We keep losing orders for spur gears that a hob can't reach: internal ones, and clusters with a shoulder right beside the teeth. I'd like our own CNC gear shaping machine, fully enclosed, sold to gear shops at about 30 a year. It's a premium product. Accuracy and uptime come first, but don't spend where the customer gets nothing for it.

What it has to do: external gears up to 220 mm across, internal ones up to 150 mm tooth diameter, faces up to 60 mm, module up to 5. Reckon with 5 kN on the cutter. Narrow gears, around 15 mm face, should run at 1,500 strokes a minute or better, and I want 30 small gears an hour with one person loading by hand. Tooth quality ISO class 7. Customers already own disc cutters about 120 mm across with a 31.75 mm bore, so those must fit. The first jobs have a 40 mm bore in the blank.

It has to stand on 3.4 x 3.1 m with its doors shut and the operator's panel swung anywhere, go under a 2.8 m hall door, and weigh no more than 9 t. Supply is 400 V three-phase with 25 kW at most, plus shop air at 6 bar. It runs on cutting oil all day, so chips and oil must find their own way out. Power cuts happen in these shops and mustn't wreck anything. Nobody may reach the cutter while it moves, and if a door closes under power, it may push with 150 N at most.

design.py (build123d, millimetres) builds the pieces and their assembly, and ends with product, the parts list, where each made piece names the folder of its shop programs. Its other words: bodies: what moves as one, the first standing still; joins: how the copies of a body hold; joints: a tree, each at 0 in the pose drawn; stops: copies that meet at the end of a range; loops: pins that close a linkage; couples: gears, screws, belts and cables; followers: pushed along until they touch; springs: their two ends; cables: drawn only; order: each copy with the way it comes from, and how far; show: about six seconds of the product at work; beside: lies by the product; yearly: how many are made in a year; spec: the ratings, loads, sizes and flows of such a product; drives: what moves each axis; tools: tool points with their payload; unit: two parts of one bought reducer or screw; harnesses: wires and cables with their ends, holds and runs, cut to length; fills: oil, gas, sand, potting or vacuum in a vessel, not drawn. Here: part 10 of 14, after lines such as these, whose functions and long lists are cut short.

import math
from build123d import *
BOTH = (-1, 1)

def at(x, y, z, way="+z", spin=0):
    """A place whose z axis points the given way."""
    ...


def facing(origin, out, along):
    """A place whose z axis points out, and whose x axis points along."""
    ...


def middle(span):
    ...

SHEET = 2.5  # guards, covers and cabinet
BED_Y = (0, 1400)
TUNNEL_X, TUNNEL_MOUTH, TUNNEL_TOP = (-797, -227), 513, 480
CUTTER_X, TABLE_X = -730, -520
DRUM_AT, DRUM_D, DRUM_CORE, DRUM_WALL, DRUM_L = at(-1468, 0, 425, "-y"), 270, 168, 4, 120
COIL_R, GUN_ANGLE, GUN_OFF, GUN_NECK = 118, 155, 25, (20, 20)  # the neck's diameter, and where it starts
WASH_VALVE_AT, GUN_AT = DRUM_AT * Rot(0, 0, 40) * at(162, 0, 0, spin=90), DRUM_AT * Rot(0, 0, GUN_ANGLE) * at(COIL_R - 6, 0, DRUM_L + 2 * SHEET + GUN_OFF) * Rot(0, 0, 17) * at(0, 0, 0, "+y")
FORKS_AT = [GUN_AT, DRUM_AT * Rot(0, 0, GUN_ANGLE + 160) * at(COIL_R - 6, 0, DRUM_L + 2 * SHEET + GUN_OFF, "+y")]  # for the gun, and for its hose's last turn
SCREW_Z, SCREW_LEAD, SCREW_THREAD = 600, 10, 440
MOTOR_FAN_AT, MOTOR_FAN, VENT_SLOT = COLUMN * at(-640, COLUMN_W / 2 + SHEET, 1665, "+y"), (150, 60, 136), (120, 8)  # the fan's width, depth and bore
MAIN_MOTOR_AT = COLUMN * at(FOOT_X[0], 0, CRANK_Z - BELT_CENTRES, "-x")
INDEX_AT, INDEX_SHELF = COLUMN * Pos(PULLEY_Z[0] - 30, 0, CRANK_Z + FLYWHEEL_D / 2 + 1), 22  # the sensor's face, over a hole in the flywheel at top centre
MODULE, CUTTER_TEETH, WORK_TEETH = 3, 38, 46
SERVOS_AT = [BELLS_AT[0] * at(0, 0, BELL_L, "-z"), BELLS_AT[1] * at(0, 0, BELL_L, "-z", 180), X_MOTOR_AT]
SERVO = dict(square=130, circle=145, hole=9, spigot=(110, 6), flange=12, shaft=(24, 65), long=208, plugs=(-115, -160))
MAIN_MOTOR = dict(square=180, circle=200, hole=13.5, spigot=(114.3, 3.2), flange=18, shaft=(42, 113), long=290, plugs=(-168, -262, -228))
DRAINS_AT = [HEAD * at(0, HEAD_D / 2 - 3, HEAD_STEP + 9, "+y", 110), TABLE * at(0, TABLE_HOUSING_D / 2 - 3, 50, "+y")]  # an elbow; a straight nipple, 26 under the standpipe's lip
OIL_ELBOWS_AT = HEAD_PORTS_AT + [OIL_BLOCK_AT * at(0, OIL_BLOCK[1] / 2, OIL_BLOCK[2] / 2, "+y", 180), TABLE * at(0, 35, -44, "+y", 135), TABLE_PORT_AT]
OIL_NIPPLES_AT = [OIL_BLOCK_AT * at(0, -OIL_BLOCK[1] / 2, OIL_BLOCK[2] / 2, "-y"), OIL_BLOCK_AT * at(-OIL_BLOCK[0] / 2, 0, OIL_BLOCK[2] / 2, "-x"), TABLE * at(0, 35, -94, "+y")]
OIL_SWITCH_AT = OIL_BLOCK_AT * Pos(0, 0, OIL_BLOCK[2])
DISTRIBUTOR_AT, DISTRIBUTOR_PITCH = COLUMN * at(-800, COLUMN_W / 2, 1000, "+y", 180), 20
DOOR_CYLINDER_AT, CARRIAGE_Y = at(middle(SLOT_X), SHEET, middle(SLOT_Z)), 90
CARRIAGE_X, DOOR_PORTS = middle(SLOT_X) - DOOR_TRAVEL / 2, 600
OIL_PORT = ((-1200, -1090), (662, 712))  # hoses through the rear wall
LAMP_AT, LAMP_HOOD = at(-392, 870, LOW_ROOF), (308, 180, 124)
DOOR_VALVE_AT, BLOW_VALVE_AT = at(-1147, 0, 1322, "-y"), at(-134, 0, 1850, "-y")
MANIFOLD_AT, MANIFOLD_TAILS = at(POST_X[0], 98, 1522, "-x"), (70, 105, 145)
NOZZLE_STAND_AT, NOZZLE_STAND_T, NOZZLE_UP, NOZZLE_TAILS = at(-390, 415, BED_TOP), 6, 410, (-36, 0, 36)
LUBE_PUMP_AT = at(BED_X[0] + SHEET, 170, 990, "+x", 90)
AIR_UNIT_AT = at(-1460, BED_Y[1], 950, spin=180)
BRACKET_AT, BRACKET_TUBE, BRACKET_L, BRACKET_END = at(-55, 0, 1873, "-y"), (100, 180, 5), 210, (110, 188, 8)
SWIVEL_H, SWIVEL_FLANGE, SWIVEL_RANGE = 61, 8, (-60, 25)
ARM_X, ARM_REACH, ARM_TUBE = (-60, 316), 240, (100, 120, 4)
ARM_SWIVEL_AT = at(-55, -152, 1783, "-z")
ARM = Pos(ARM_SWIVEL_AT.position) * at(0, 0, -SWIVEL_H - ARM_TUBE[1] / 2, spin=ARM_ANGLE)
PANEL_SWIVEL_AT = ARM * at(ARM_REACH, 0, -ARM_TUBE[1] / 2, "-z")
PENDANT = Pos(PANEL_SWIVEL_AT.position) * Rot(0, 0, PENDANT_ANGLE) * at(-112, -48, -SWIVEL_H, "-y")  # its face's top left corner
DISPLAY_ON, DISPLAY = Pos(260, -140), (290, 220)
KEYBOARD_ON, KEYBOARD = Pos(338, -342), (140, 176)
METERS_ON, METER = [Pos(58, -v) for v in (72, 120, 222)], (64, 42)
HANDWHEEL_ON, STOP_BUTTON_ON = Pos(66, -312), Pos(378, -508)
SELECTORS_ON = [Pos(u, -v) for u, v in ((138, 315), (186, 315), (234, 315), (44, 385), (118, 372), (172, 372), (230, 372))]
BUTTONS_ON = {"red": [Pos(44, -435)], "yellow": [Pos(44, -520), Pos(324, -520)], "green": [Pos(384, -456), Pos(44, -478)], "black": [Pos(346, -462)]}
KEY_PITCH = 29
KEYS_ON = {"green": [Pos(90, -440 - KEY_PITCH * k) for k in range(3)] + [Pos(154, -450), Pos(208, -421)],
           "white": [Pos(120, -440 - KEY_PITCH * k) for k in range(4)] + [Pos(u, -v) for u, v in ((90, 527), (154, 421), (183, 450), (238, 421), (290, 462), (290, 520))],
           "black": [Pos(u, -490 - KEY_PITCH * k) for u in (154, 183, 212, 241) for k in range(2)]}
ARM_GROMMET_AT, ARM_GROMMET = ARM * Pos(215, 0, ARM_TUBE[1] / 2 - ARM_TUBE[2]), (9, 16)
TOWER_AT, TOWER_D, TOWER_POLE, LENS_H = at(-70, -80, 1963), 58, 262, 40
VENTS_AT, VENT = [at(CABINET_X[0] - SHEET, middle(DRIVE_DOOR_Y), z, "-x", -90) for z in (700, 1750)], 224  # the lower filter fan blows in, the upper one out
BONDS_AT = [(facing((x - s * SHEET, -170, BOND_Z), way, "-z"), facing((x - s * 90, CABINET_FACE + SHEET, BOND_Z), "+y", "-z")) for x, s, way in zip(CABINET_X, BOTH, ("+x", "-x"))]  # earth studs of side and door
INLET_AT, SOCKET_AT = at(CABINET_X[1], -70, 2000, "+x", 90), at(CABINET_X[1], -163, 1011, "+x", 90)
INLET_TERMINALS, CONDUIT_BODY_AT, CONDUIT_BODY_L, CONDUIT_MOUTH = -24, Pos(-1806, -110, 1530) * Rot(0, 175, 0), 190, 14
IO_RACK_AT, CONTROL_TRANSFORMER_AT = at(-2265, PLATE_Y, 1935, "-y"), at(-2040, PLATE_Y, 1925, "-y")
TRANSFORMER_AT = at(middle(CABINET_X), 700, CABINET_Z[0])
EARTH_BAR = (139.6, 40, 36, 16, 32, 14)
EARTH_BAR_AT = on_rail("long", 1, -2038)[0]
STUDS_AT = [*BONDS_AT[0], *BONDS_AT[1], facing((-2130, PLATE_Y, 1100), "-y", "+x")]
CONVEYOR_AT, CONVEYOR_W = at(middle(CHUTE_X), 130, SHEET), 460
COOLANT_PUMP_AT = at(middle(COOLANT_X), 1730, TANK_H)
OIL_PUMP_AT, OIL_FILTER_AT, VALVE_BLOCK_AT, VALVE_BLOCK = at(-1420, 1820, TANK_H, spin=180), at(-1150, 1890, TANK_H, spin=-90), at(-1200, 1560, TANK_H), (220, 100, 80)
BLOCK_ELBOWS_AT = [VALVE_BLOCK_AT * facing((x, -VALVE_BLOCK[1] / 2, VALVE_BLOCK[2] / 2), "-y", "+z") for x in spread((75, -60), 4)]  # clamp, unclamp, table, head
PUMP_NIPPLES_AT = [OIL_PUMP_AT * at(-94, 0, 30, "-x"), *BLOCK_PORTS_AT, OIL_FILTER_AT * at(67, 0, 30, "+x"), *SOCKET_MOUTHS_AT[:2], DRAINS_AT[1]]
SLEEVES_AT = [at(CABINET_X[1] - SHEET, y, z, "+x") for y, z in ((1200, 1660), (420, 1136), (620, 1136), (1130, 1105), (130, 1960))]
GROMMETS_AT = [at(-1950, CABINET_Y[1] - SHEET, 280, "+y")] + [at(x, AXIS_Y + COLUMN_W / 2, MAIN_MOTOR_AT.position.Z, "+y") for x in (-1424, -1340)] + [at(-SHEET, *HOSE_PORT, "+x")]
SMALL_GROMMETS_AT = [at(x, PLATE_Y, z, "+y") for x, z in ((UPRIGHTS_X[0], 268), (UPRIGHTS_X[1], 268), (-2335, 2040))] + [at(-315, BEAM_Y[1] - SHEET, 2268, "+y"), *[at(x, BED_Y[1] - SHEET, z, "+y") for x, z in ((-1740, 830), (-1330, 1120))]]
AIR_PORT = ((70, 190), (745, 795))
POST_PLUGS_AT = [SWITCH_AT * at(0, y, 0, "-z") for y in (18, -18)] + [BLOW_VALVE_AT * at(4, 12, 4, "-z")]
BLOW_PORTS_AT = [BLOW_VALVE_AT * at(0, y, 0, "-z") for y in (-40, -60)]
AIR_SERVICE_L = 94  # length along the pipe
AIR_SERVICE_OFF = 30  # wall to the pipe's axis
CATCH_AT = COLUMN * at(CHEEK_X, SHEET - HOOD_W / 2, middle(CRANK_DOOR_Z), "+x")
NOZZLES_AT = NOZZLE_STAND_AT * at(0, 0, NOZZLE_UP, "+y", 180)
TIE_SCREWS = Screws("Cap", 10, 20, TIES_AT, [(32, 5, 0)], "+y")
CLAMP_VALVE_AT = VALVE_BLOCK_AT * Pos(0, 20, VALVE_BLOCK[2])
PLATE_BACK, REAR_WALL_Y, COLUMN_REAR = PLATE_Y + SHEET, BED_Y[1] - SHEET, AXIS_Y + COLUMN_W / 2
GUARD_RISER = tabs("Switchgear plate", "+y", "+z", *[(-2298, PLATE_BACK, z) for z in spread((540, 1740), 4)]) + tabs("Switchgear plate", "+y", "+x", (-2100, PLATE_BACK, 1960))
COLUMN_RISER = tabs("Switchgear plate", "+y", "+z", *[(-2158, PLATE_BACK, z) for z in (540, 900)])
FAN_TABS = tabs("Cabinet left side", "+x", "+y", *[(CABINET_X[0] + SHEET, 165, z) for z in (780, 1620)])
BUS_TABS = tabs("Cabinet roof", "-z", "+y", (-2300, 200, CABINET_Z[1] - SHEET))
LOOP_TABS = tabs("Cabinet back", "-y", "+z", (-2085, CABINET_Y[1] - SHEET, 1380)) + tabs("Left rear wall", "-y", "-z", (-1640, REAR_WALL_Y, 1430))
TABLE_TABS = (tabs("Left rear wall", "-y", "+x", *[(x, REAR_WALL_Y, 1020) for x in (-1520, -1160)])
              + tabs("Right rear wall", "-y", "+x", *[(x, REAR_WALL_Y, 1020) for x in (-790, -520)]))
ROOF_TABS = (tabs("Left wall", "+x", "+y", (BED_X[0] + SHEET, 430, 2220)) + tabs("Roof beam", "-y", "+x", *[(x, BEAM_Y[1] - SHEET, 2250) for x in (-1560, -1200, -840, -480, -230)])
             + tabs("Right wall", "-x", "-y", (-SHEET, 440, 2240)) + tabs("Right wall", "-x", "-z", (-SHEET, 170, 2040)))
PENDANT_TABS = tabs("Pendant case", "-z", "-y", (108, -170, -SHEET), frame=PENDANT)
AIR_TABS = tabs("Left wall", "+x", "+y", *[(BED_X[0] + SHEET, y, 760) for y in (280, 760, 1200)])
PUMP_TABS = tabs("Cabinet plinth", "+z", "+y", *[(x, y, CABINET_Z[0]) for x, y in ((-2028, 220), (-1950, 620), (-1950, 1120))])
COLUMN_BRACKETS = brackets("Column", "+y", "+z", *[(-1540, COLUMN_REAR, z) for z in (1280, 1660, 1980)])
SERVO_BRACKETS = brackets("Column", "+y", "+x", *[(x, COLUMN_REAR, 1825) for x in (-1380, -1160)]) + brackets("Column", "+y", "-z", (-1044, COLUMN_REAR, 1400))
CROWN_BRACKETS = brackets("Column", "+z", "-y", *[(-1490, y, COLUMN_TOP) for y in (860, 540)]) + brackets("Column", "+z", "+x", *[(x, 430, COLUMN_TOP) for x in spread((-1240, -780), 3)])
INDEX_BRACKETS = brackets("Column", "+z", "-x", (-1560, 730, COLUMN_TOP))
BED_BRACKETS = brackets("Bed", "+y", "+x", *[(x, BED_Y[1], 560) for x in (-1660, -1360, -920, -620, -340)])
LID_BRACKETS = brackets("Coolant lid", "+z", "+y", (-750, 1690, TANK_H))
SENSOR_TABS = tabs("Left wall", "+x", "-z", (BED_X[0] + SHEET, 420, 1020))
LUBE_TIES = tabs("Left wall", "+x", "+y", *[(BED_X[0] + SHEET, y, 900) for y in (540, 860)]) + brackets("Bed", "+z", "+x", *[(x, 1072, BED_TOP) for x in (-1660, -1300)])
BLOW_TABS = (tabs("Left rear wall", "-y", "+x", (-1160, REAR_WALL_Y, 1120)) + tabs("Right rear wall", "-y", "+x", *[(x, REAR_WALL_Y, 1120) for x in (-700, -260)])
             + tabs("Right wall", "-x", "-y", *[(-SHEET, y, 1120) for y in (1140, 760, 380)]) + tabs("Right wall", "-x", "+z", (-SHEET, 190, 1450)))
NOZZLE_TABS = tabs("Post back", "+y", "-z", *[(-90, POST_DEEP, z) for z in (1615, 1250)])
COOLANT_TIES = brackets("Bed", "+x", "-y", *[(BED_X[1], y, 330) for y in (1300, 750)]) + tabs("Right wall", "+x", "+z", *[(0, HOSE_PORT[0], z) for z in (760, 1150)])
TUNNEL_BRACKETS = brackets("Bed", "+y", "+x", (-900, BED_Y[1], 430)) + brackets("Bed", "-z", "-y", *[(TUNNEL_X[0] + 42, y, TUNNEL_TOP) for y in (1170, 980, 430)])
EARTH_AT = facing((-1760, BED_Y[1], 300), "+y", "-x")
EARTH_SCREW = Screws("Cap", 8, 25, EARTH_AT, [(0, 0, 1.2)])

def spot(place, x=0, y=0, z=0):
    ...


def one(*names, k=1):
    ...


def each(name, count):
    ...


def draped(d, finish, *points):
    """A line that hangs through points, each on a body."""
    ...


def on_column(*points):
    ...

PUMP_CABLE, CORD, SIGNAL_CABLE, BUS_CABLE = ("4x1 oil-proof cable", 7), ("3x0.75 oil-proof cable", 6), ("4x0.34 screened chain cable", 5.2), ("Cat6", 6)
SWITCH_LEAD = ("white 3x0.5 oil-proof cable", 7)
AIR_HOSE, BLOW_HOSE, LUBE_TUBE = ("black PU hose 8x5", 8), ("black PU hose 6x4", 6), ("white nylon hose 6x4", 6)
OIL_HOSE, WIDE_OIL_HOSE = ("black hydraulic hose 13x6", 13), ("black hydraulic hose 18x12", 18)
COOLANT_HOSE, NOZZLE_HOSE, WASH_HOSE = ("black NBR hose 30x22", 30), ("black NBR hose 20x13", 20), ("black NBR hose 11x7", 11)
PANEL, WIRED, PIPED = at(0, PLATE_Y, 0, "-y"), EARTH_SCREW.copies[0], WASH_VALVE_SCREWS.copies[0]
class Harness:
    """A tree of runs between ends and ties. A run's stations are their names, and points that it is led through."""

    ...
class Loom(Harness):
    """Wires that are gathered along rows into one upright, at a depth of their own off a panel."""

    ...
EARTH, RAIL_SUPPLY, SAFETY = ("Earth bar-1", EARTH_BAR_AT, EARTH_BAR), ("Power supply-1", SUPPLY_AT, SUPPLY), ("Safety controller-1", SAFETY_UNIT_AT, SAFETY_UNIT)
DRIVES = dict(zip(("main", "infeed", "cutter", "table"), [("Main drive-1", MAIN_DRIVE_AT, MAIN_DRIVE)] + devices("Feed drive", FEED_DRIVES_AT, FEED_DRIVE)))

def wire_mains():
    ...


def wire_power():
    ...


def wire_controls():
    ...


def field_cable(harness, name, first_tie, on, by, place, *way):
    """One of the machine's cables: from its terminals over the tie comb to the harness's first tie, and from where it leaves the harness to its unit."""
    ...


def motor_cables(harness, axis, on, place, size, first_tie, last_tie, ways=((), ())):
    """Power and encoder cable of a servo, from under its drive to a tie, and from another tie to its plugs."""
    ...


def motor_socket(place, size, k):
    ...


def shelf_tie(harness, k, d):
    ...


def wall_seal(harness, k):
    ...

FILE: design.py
def wire_column():
    harness = Harness("Column")
    riser, shelf = harness.ties(COLUMN_RISER, 14), [shelf_tie(harness, k, d) for k, d in enumerate((14, 26, 30))]
    back, wall, side = harness.ties(LOOP_TABS + COLUMN_BRACKETS[:1], 30)
    (fork,), (top, *crown) = harness.ties(COLUMN_BRACKETS[1:2], 18), harness.ties(COLUMN_BRACKETS[2:] + CROWN_BRACKETS[:1], 9) + harness.ties(CROWN_BRACKETS[1:], 5)
    servo = harness.ties(SERVO_BRACKETS[:2], 17) + harness.ties(SERVO_BRACKETS[2:], 5)
    harness.lay(*riser, *shelf, back, wall_seal(harness, 0), wall, cover="ties")
    harness.lay(wall, (-1590, 1170, 1050), side, cover="spiral")  # hangs in a loop that follows the radial feed
    harness.lay(side, fork, top, (-1525, 1015, 2130), (-1500, 950, 2185), crown[0], cover="ties")
    harness.lay(fork, *servo[:2], cover="ties")
    harness.lay(*crown)
    harness.lay(*servo[1:])
    through_hatch = [[(place.position.X - 80, COLUMN_REAR + 150, place.position.Z - 75), spot(place, across)] for place, across in ((GROMMETS_AT[1], 0), (GROMMETS_AT[2], 12), (GROMMETS_AT[2], -16))]
    motor_cables(harness, "main", "Main motor case-1", MAIN_MOTOR_AT, MAIN_MOTOR, shelf[1], side, through_hatch)
    motor_cables(harness, "cutter", "Feed servo case-1", SERVOS_AT[0], SERVO, shelf[2], servo[1])
    field_cable(harness, "brake", riser[0], "Main motor case-1", "M12 4", motor_socket(MAIN_MOTOR_AT, MAIN_MOTOR, 2), side, *through_hatch[2])
    field_cable(harness, "oil switch", riser[0], "Oil pressure switch-1", "M12 4", OIL_SWITCH_AT * Pos(0, 0, 60), servo[2], spot(OIL_SWITCH_AT, 0, 80, 160))
    fan = harness.end("motor fan", "Motor fan-1", "lead", MOTOR_FAN_AT * at(MOTOR_FAN[0] / 2 - 2, 0, 40, "+x"), ["+24V", "0V"])
    harness.lay(servo[0], spot(MOTOR_FAN_AT, 150, -80, 60), fan)
    harness.cable(SIGNAL_CABLE, 0.6, fan, "oil switch terminals")
    field_cable(harness, "index", riser[0], "Index sensor-1", "M12 4", INDEX_AT * Pos(0, 0, 60), crown[0], *harness.ties(INDEX_BRACKETS, 5), spot(INDEX_AT, 42, 30, 150))
    field_cable(harness, "crank door", riser[0], "Door catch-1", "lead", CATCH_AT * at(-17, 12, 15, "-x"), crown[-1], spot(CATCH_AT, -200, 14, 12))
    seal = wall_seal(harness, 1)
    harness.lay(shelf[0], seal)
    field_cable(harness, "lube pump", riser[0], "Lubrication pump-1", "lead", LUBE_PUMP_AT * at(75, 90, 90, "+x"), seal, spot(SLEEVES_AT[1], 15, -30, 80))
    field_cable(harness, "door ends", riser[0], "Door cylinder-1", "lead", DOOR_CYLINDER_AT * at(-390, 44, 0, "+y"), seal, *harness.ties(SENSOR_TABS, 5), (-1740, 330, 800))


def wire_bed():
    infeed = Harness("Infeed servo")
    seal = wall_seal(infeed, 2)
    motor_cables(infeed, "infeed", "Feed servo case-3", SERVOS_AT[2], SERVO, seal, seal)
    table = Harness("Table servo")
    tie, wall = shelf_tie(table, 3, 17), table.ties(TABLE_TABS, 17)
    table.lay(tie, wall_seal(table, 3), *wall, cover="ties")
    motor_cables(table, "table", "Feed servo case-2", SERVOS_AT[1], SERVO, tie, wall[-1])


def wire_pumps():
    harness = Harness("Pumps", TIE_SCREWS.copies[-1])
    floor, bed = harness.ties(PUMP_TABS + BED_BRACKETS[:1], 19), harness.ties(BED_BRACKETS[1:4], 13) + harness.ties(BED_BRACKETS[4:] + LID_BRACKETS, 7)
    harness.lay(*floor[:3], spot(GROMMETS_AT[0]), (-1860, 1440, 430), floor[3], *bed[:4], cover="ties")
    field_cable(harness, "oil pump", floor[0], "Oil pump-1", "lead", OIL_PUMP_AT * at(0, 150, 135, "+y"), floor[3])
    field_cable(harness, "clamp switch", floor[0], "Valve block-1", "M12 4", VALVE_BLOCK_AT * at(-VALVE_BLOCK[0] / 2, 0, 40, "-x"), floor[3])
    for name, x in (("clamp", -65), ("unclamp", 65)):
        field_cable(harness, name, floor[0], "Clamp valve-1", "lead", CLAMP_VALVE_AT * Pos(x, 0, 83), bed[0], spot(CLAMP_VALVE_AT, x / 2 - 40, -40, 230))
    field_cable(harness, "coolant pump", floor[0], "Coolant pump-1", "lead", COOLANT_PUMP_AT * at(-40, 85, 170, "-x"), bed[1], (-800, 1530, 440), bed[4])
    field_cable(harness, "conveyor", floor[0], "Chip conveyor-1", "lead", CONVEYOR_AT * at(CONVEYOR_W / 2 + 60, 1760, 700, "-y"), bed[3])
    ends = (harness.end("transformer earth", "Transformer-1", "ferrule", TRANSFORMER_AT * at(45, 150, 45, "+x"), ["PE"]),
            harness.end("bed earth", EARTH_SCREW.copies[0], "ring M8", EARTH_AT * facing((0, 0, 0), "+x", "+z"), ["PE"]))
    harness.lay(ends[0], floor[2], spot(GROMMETS_AT[0], 19), spot(EARTH_AT, 90, 0, 12), ends[1])
    harness.join(10, "black", 0, *ends)


def bus_socket(harness, axis, k):
    on, place, size = DRIVES[axis]
    return harness.end(f"{axis} drive", on, "RJ45", place * Pos(15 - 30 * k, 20, size["deep"]))


def rack_socket(harness, k):
    """A bus socket on top of the rack, and the way through the plate."""
    return harness.end("rack", "Io rack-1", "RJ45", IO_RACK_AT * at(-80 + 22 * k, 53, 74, "+y")), [spot(SMALL_GROMMETS_AT[2], 9 * k - 4.5, *p) for p in ((-8, -42), (-2, 10))]

def wire_guard():
    harness = Harness("Guard and pendant")
    riser, roof, (case,) = harness.ties(GUARD_RISER, 18), harness.ties(ROOF_TABS, 17), harness.ties(PENDANT_TABS, 12)
    into_bracket = [spot(BRACKET_AT, 0, 8, -70), spot(BRACKET_AT)]
    harness.lay(*riser, wall_seal(harness, 4), spot(SLEEVES_AT[4], -60, 70, 80), *roof, cover="ties")
    harness.lay(roof[-1], *into_bracket, spot(BRACKET_AT, 0, -12, 100), spot(ARM_SWIVEL_AT), spot(ARM_SWIVEL_AT, z=SWIVEL_H), spot(ARM, 60, 0, 0), spot(ARM, ARM_REACH - 60, 0, 0),
                spot(PANEL_SWIVEL_AT), spot(PANEL_SWIVEL_AT, z=SWIVEL_H), case, cover="braid")
    for name, on, place, tie, tab in zip(("lower fan", "upper fan"), each("Filter fan", 2), VENTS_AT, riser[::2], harness.ties(FAN_TABS, 6)):
        field_cable(harness, name, riser[0], on, "lead", place * at(85, 0, -65, "+x"), tie, tab)
    field_cable(harness, "work lamp", riser[0], "Work lamp-1", "lead", LAMP_AT * at(77, -35, 0, "-z"), roof[4], spot(SMALL_GROMMETS_AT[3], -15, 5, -35), spot(SMALL_GROMMETS_AT[3]))
    for name, on, place, tie in zip(("door switch", "door lock", "blow valve"), one("Door switch", "Door switch", "Blow valve"), POST_PLUGS_AT, (roof[-2], roof[-2], roof[-1])):
        field_cable(harness, name, riser[0], on, "M12 4", place, tie)
    field_cable(harness, "tower", riser[0], "Tower pole-1", "M12 4", TOWER_AT * at(0, 0, 0, "-z"), roof[-1], spot(BRACKET_AT, -6, 22, -70), spot(BRACKET_AT, -6, 10))
    field_cable(harness, "stop button", riser[0], "Stop button-1", "lead", PENDANT * STOP_BUTTON_ON * at(0, 0, -40, "-z"), case, spot(PENDANT, 112, -340, -58), spot(PENDANT, 350, -495, -78))
    sockets = [PENDANT * DISPLAY_ON * at(u, 13 - DISPLAY[1] / 2, -50, "-y") for u in (-92, -62)]
    field_cable(harness, "control", riser[0], "Display unit-1", "pluggable 5.08 3", sockets[0], case, spot(PENDANT, 108, -270, -48), spot(PENDANT, 140, -298, -50))
    (rack, way), control = rack_socket(harness, 1), harness.end("control bus", "Display unit-1", "RJ45", sockets[1])
    harness.lay(rack, *way, spot(SMALL_GROMMETS_AT[2], 70, 25, 80), riser[-1])
    harness.lay(case, spot(PENDANT, 108, -275, -54), spot(PENDANT, 153, -318, -56), control)
    harness.cable(BUS_CABLE, 0, rack, control)
    # the blow valve's two switches report to the control: their leads hang in a loop, and go down through the arm
    gland, signals = harness.grip("Arm grommet-1", ARM_GROMMET_AT * at(0, 0, ARM_TUBE[2] / 2, "-z")), [["air up 1", "air up 2"], ["air flow 1", "air flow 2"]]
    pair_tie, = harness.ties([(None, facing(spot(BLOW_VALVE_AT, -36, -135, 30), "-y", "-z"))], 0)
    inputs = harness.end("air inputs", "Display unit-1", "pluggable 3.81 4", PENDANT * DISPLAY_ON * at(-118, 13 - DISPLAY[1] / 2, -24, "-y"), sum(signals, []))
    harness.lay(pair_tie, (-160, -120, 1625), (-70, -250, 1585), (60, -310, 1625), spot(ARM_GROMMET_AT, -30, -72, 40), spot(ARM_GROMMET_AT, -8, -25, 76), gland)
    harness.lay(gland, spot(PANEL_SWIVEL_AT, -8), spot(PANEL_SWIVEL_AT, -8, 0, SWIVEL_H), case)
    harness.lay(case, spot(PENDANT, 100, -265, -62), spot(PENDANT, 122, -300, -42), inputs)
    for k, nets in enumerate(signals):
        switch = harness.end(f"air switch {k + 1}", "Blow valve-1", "M8 3", BLOW_VALVE_AT * at(-34, -46, 14 + 16 * k, "-y"), nets, fitted_in_place=True, keyed="numbered sleeve")
        harness.lay(switch, pair_tie, slack=3 - 3 * k)
        harness.cable(SIGNAL_CABLE, 0.1, switch, inputs)


def wire_door_valve():
    """Its lead, its air from the service unit, and both lines to the cylinder's left end cap."""
    harness = Harness("Door valve")
    upper, lower = harness.ties([(None, facing((-1228, -14, 1130), "-y", "-z")), (None, facing((-1640, -14, 850), "-y", "-x"))], 18)
    wall = harness.ties(AIR_TABS[:1], 17) + harness.ties(AIR_TABS[1:], 8)
    harness.lay(upper, (-1275, -23, 980), (-1430, -23, 920), lower, (-1785, -26, 850), (-1830, 25, 815), (-1826, 100, middle(AIR_PORT[1])), wall[0], cover="ties")
    harness.lay(*wall)
    coil, socket = (harness.end("coil", "Door valve-1", "lead", DOOR_VALVE_AT * at(0, -31, 54, "-y"), ["door", "0V"]),
                    harness.end("socket", "Valve socket-1", "M12 4", SOCKET_AT * Pos(0, 0, 24), [None, None, "0V", "door"]))
    harness.lay(coil, upper)
    harness.lay(lower, socket)
    harness.cable(SIGNAL_CABLE, 0.1, coil, socket)
    for name, (x, y), on, port, *way in (
            ("air", (0, -56), "Air service unit-1", AIR_UNIT_AT * at(AIR_SERVICE_L / 2 - 9, -AIR_SERVICE_OFF, 0, "+x"), wall[-1], spot(SMALL_GROMMETS_AT[4])),
            ("shut", (-55, -40), "Door cylinder-1", DOOR_CYLINDER_AT * at(-440, 44, 0, "+y"), wall[0]),
            ("open", (55, -40), "Door cylinder-1", DOOR_CYLINDER_AT * at(-415, 44, 0, "+y"), wall[0])):
        ends = harness.end(f"valve, {name}", "Door valve-1", "fitting", DOOR_VALVE_AT * at(x, y, 20, "-y")), harness.end(name, on, "fitting", port)
        harness.lay(ends[0], upper)
        harness.lay(*way, ends[1])
        harness.cable(AIR_HOSE, 0, *ends)


def wire_bus():
    """The control's bus goes on from the rack through the drives."""
    harness = Harness("Bus to the main drive")
    (rack, way), drive = rack_socket(harness, 0), bus_socket(harness, "main", 0)
    harness.lay(rack, *way, *harness.ties(BUS_TABS, 6), drive)
    harness.cable(BUS_CABLE, 0, rack, drive)
    for before, axis in zip(DRIVES, list(DRIVES)[1:]):
        harness = Harness(f"Bus to the {axis} drive")
        ends = bus_socket(harness, before, 1), bus_socket(harness, axis, 0)
        harness.lay(*ends)
        harness.cable(BUS_CABLE, 0, *ends)


def wire_pendant():
    loom, rows = Loom("Pendant wiring", PENDANT, 105, -84, after="Stop button head-1", bend=5), (-96, -300, -400, -480)

    def nearest(u, v):
        return loom.tap(loom.upright + KEY_PITCH * round((u - loom.upright) / KEY_PITCH), min(rows, key=lambda row: abs(row - v)))

    def contacts(on, place, back, nets):
        u, v, _ = spot(place)
        loom.dress(loom.end(on, on, "ferrule", PENDANT * at(u, v, -back, "-z"), nets, pitch=3), spot(PENDANT, u, v, -66), nearest(u, v))

    buttons, keys = ([(on, place) for colour, places in group.items() for on, place in zip(each(f"{colour.title()} {kind}", places), places)] for kind, group in (("button", BUTTONS_ON), ("key", KEYS_ON)))
    inputs, lamps = [f"X{k}" for k in range(len(keys) + len(buttons) + 2 * len(SELECTORS_ON))], [f"H{k}" for k in range(len(keys))]
    counts, free = [f"count {k + 1}" for k in range(len(METERS_ON))], iter(inputs)
    for u, pins, nets in ((-20, 15, ["5V", "GND", "A", "B", "TX", "RX"] + counts), (32, 25, ["0V"] + lamps), (97, 50, ["+24V"] + inputs)):
        socket = DISPLAY_ON * at(u, 13 - DISPLAY[1] / 2, -52, "-y")
        loom.dress(loom.end(f"control {pins}", "Display unit-1", f"D-sub {pins}", PENDANT * socket, nets), spot(PENDANT * socket, z=52), nearest(*spot(socket, z=52)[:2]))
    for on, place, count in zip(each("Panel meter", METERS_ON), METERS_ON, counts):
        contacts(on, place, 50, ["+24V", "0V", count])
    contacts("Handwheel-1", HANDWHEEL_ON, 0, ["5V", "GND", "A", "B"])
    contacts("Keyboard-1", KEYBOARD_ON, 30, ["+24V", "0V", "TX", "RX"])
    for on, place in zip(each("Selector switch", SELECTORS_ON), SELECTORS_ON):
        contacts(on, place, 40, ["+24V", next(free), next(free)])
    for on, place in buttons:
        contacts(on, place, 40, ["+24V", next(free)])
    for (on, place), lamp in zip(keys, lamps):
        contacts(on, place, 40, ["+24V", next(free), lamp, "0V"])
    loom.join(0.25, "blue", 0.05, *loom.ends)
    loom.gather()


def wire_bonds():
    """The cabinet is earthed at its plate, and each door by a strap."""
    harness = Harness("Cabinet earth", bend=14)
    ends = (harness.end("bar", EARTH[0], "ferrule", EARTH_BAR_AT * at(0, -EARTH_BAR[1] / 2, 22, "-y"), ["PE"]), stud_end(harness, 4))
    harness.dress(ends[0], (EARTH_BAR_AT.position.X, *harness.ends[ends[1]]["at"][1:]), ends[1])
    harness.join(10, "black", 0, *ends)
    for k, name in enumerate(("Wide", "Narrow")):
        harness = Harness(f"{name} door's earth", f"@{name.lower()} door")
        ends = stud_end(harness, 2 * k), stud_end(harness, 2 * k + 1)
        harness.lay(ends[0], (BONDS_AT[k][0].position + BONDS_AT[k][1].position) / 2 - Vector(0, 0, 130), ends[1])
        harness.wires.append(["PE", *[f"{end}.1" for end in ends], "4 mm2 green-yellow flex", 0])


def stud_end(harness, k):
    return harness.end(f"stud {k + 1}", f"Earth stud-{k + 1}", "ring M6", STUDS_AT[k] * facing((0, 0, 5), "+x", "+z"), ["PE"])


def wire_door_ends():
    """The lead between the door cylinder's end switches."""
    harness, nets = Harness("Door switch lead"), ["+24V", "0V", "door shut"]
    ends = [harness.end(name, "Door cylinder-1", "lead", DOOR_CYLINDER_AT * at(s * DOOR_PORTS / 2, -22, -8, "-z"), nets) for s, name in zip(BOTH, ("open", "shut"))]
    harness.lay(ends[0], (-1470, -30, 605), (-1230, -35, 565), (-1000, -30, 615), ends[1])
    harness.cable(SWITCH_LEAD, 0.1, *ends)


# ---------------------------------------------------------------- hoses and pipes
# Air, 6 bar: service unit, door valve and cylinder, which closes the door with 121 N at most; blow valve, whose regulator gives the jet 3 bar.
# Oil, 35 bar, 20 L/min: pump, pressure filter, valve block, return filter; clamp cylinder; jet on the table's worm; hydrostatic bush and guide. Both sumps drain to the tank.
# Jet and head take 3 L/min, and the pump gives no more until the clamp moves. Its drain cooler and the tank shed the 0.6 kW at 14 K over the room.
# Metered oil: pump, distributor, ways, ball nut, crank bearings and cam; upper distributor, relief bushes and trunnions.
# Coolant, 100 L/min: pump, manifold, nozzles; wash-down valve and gun.
def pipe_air():
    harness = Harness("Blow-off air", PIPED)
    source = harness.end("service unit", "Air service unit-1", "fitting", AIR_UNIT_AT * Pos(0, -AIR_SERVICE_OFF, 14))
    harness.line(BLOW_HOSE, source, spot(SMALL_GROMMETS_AT[5], -60, 0, 36), spot(SMALL_GROMMETS_AT[5]), *harness.ties(BLOW_TABS, 6), harness.end("valve", "Blow valve-1", "fitting", BLOW_PORTS_AT[0]))
    harness = Harness("Air jet", PIPED)
    harness.line(BLOW_HOSE, harness.end("valve", "Blow valve-1", "fitting", BLOW_PORTS_AT[1]), *harness.ties(NOZZLE_TABS, 6), (-140, 270, 1090),
                 harness.end("jet", "Nozzle bar-1", "fitting", NOZZLES_AT * at(-55, 0, 20, "-x")))


def pipe_coolant():
    harness = Harness("Coolant hose", PIPED)
    pump, manifold = harness.end("pump", "Coolant pump-1", "fitting", COOLANT_PUMP_AT * at(95, 0, 38, "+x")), harness.end("manifold", "Coolant manifold-1", "fitting", MANIFOLD_AT * at(0, 44, 27.5, "+y"))
    harness.line(COOLANT_HOSE, pump, *harness.ties(COOLANT_TIES, 30), spot(GROMMETS_AT[3], 140, 0, 125), spot(GROMMETS_AT[3]), manifold)
    for k, (z, x) in enumerate(zip(MANIFOLD_TAILS, NOZZLE_TAILS), 1):
        harness = Harness(f"Nozzle hose {k}", PIPED)
        harness.line(NOZZLE_HOSE, harness.end("manifold", "Coolant manifold-1", "fitting", MANIFOLD_AT * at(-56, 0, z, "-x")), harness.end("nozzles", "Nozzle bar-1", "fitting", NOZZLES_AT * at(x, 34, 14, "+y")))


def nipple(harness, k):
    return harness.fitting(f"Oil nipple-{k}", OIL_NIPPLES_AT[k - 1], "G1/4")


def elbow(harness, k):
    return harness.fitting(f"Oil elbow-{k}", (OIL_ELBOWS_AT + BLOCK_ELBOWS_AT)[k - 1], "G1/4", elbow=True)


def wide_nipple(harness, k):
    return harness.fitting(f"Pump nipple-{k}", PUMP_NIPPLES_AT[k - 1], "G1/2")


def pipe_table():
    """From the oil unit through the chip tunnel; the wash-down line goes on to the bed's front."""
    for name, first in (("Pump line", 1), ("Return line", 3)):
        harness = Harness(name, PIPED)
        harness.line(WIDE_OIL_HOSE, wide_nipple(harness, first), wide_nipple(harness, first + 1))
    harness = Harness("Table hoses", PIPED)
    (rear, inner), (union,), (front,) = harness.ties(TUNNEL_BRACKETS[:2], 35), harness.ties(TUNNEL_BRACKETS[2:3], 26), harness.ties(TUNNEL_BRACKETS[3:], 11)
    harness.lay(rear, (TUNNEL_X[0] + 14, BED_Y[1] + 20, 430), inner, cover="ties")
    harness.lay(inner, union)
    for kind, start, to_rear, way in (
            (OIL_HOSE, elbow(harness, 6), [], [union, (-690, 870, 440), (-560, 810, 458), nipple(harness, 3)]),
            (OIL_HOSE, elbow(harness, 7), [], [union, (-700, 760, 435), elbow(harness, 4)]),
            (OIL_HOSE, elbow(harness, 8), [], [inner, (-690, 1060, 450), (-560, 985, 490), (-478, 915, 575), elbow(harness, 5)]),
            (WIDE_OIL_HOSE, wide_nipple(harness, 6), [(-1060, 1600, 410)], [inner, (-690, 1085, 470), (-590, 1025, 560), wide_nipple(harness, 7)])):
        harness.lay(start, *to_rear, rear)
        harness.lay(*way)
        harness.cable(kind, 0, start, way[-1])
    ends = harness.end("coolant pump", "Coolant pump-1", "fitting", COOLANT_PUMP_AT * at(-75, 0, 38, "-x")), harness.end("wash valve", "Wash valve-1", "fitting", WASH_VALVE_AT * at(-32, 0, 14, "-x"))
    harness.lay(ends[0], (-690, 1700, 305), (-762, 1570, 360), (-758, 1400, 395), inner)
    harness.lay(union, front, (-745, 120, 470), (-750, 0, 484), (-860, -32, 480), (-1060, -30, 425), (-1250, -22, 445), ends[1])
    harness.cable(WASH_HOSE, 0, *ends)


def pipe_head():
    """Through the drag chain to the oil block, from there to bush and guide, and back from the sump."""
    port = middle(OIL_PORT[1])
    harness = Harness("Head pressure line", PIPED)
    start, (fixed, moving), end = elbow(harness, 9), harness.chain("pressure"), nipple(harness, 1)
    harness.lay(start, (-1200, 1490, 580), (-1170, BED_Y[1], port), (-1165, 1250, 660), fixed)
    harness.lay(moving, end)
    harness.cable(OIL_HOSE, 0, start, end)
    harness = Harness("Head drain", PIPED)
    start, (fixed, moving), end = wide_nipple(harness, 5), harness.chain("drain"), harness.fitting("Drain elbow-1", DRAINS_AT[0], "G1/2", elbow=True)
    harness.lay(start, (-1110, 1620, 590), (-1120, BED_Y[1], port), (-1135, 1270, 655), fixed)
    harness.lay(moving, *on_column((-330, 540, 850), (-130, 400, 960), (-75, 250, 1090), (-50, 160, 1200)), end)
    harness.cable(WIDE_OIL_HOSE, 0, start, end)
    harness = Harness("Bush line", PIPED)
    harness.line(OIL_HOSE, nipple(harness, 2), *on_column((-120, 330, 1050), (-20, 180, 1130)), elbow(harness, 1))
    harness = Harness("Guide line", PIPED)
    harness.line(OIL_HOSE, elbow(harness, 3), *on_column((-140, 337, 1092), (30, 280, 1150), (60, 150, 1300), (66, 146, 1440)), elbow(harness, 2))


def on_drum(eighth, r, z):
    return spot(DRUM_AT * Rot(0, 0, GUN_ANGLE + 45 * eighth), r, 0, z)


def pipe_gun():
    """The wash-down hose: from its valve round the drum, over the front cheek's rim, and in a last turn to the gun."""
    harness = Harness("Wash-down hose", "Spray gun-1")
    valve, gun = harness.end("valve", "Wash valve-1", "fitting", WASH_VALVE_AT * at(32, 0, 14, "+x")), harness.end("gun", "Spray gun-1", "fitting", GUN_AT * at(2, 0, 0, "-z"))
    turns = [on_drum(-1.2, 148, 15), *[on_drum(k, COIL_R, 16 + 2.8 * k) for k in range(33)], on_drum(1, 146, 114), on_drum(2, 148, 140)]
    fork = harness.grip("Gun fork-2", FORKS_AT[1] * Pos(0, 0, GUN_NECK[1] + SHEET / 2))
    harness.line(NOZZLE_HOSE, valve, *turns, fork, *[on_drum(k, COIL_R - 6, DRUM_L + 2 * SHEET + GUN_OFF) for k in (5, 6.4)], gun)


def pipe_lube():
    harness = Harness("Lubrication line", PIPED)
    pump = harness.end("pump", "Lubrication pump-1", "fitting", LUBE_PUMP_AT * at(75, 60, 35, "+x"))
    (fixed, moving), distributor = harness.chain("lube"), harness.end("distributor", "Lube distributor-1", "fitting", DISTRIBUTOR_AT * Pos(0, -50, 38))
    harness.lay(pump, *harness.ties(LUBE_TIES, 6), (-1185, 1105, 645), fixed)
    harness.lay(moving, (-1215, 1135, 900), (-1380, 1110, 960), distributor)
    harness.cable(LUBE_TUBE, 0, pump, distributor)


for connect in (wire_mains, wire_power, wire_controls, wire_column, wire_bed, wire_pumps, wire_guard, wire_door_valve, wire_bus, wire_pendant, wire_bonds, wire_door_ends,
                pipe_air, pipe_coolant, pipe_table, pipe_head, pipe_gun, pipe_lube):
    connect()


def site_wires(d, finish, off):
    """Wires from the inlet's terminals to the conduit body."""
    coil = [(-1828 + 2.2 * k + off / 2, -115 + (84 + 2 * off) * math.cos(k * math.pi / 4), 1740 - (150 + k + 2 * off) * math.sin(k * math.pi / 4)) for k in range(21)]
    return draped(d, finish, *[("frame", p) for p in [spot(INLET_AT, 0, y, 29 + off) for y in (INLET_TERMINALS, -84, -110)] + coil],
                  *[("conduit body", spot(CONDUIT_BODY_AT, -off, 0, z)) for z in (-50, 0, CONDUIT_MOUTH)])


SITE_LEAD = [site_wires(16, "black plastic", -4), site_wires(8, "#17402c plastic", 8),
             draped(24, "black plastic", *[("conduit body", spot(CONDUIT_BODY_AT, z=CONDUIT_BODY_L + z)) for z in (-CONDUIT_MOUTH, 60)],
                    *[("frame", p) for p in ((-1762, -80, 976), (-1718, -55, 712), (-1660, -45, 540), on_drum(0.6, COIL_R + 36, 40), on_drum(1.5, COIL_R + 26, 14))])]
ENGAGED = TABLE_X - CUTTER_X - MODULE * (CUTTER_TEETH + WORK_TEETH) / 2 - 0.2
FEED_TORQUE, FEED_PEAK, MAIN_TORQUE, MAIN_PEAK, WORM_YIELD, SCREW_YIELD = 14.3, 43, 47.7, 143, 0.6, 0.9
CUTTING_FORCE = 6000
SCREW_GAIN = 2 * math.pi * SCREW_YIELD * 1000 / SCREW_LEAD


def geared(name, k, gain, speed):
    return {"joint": name, "by": one("Feed servo case", "Feed servo shaft", k=k), "rated": int(FEED_TORQUE * gain), "peak": int(FEED_PEAK * gain), "speed": speed, "brake": False}


if __name__ == "__main__":
    def copies(places, piece):
        return [place * piece for place in places]
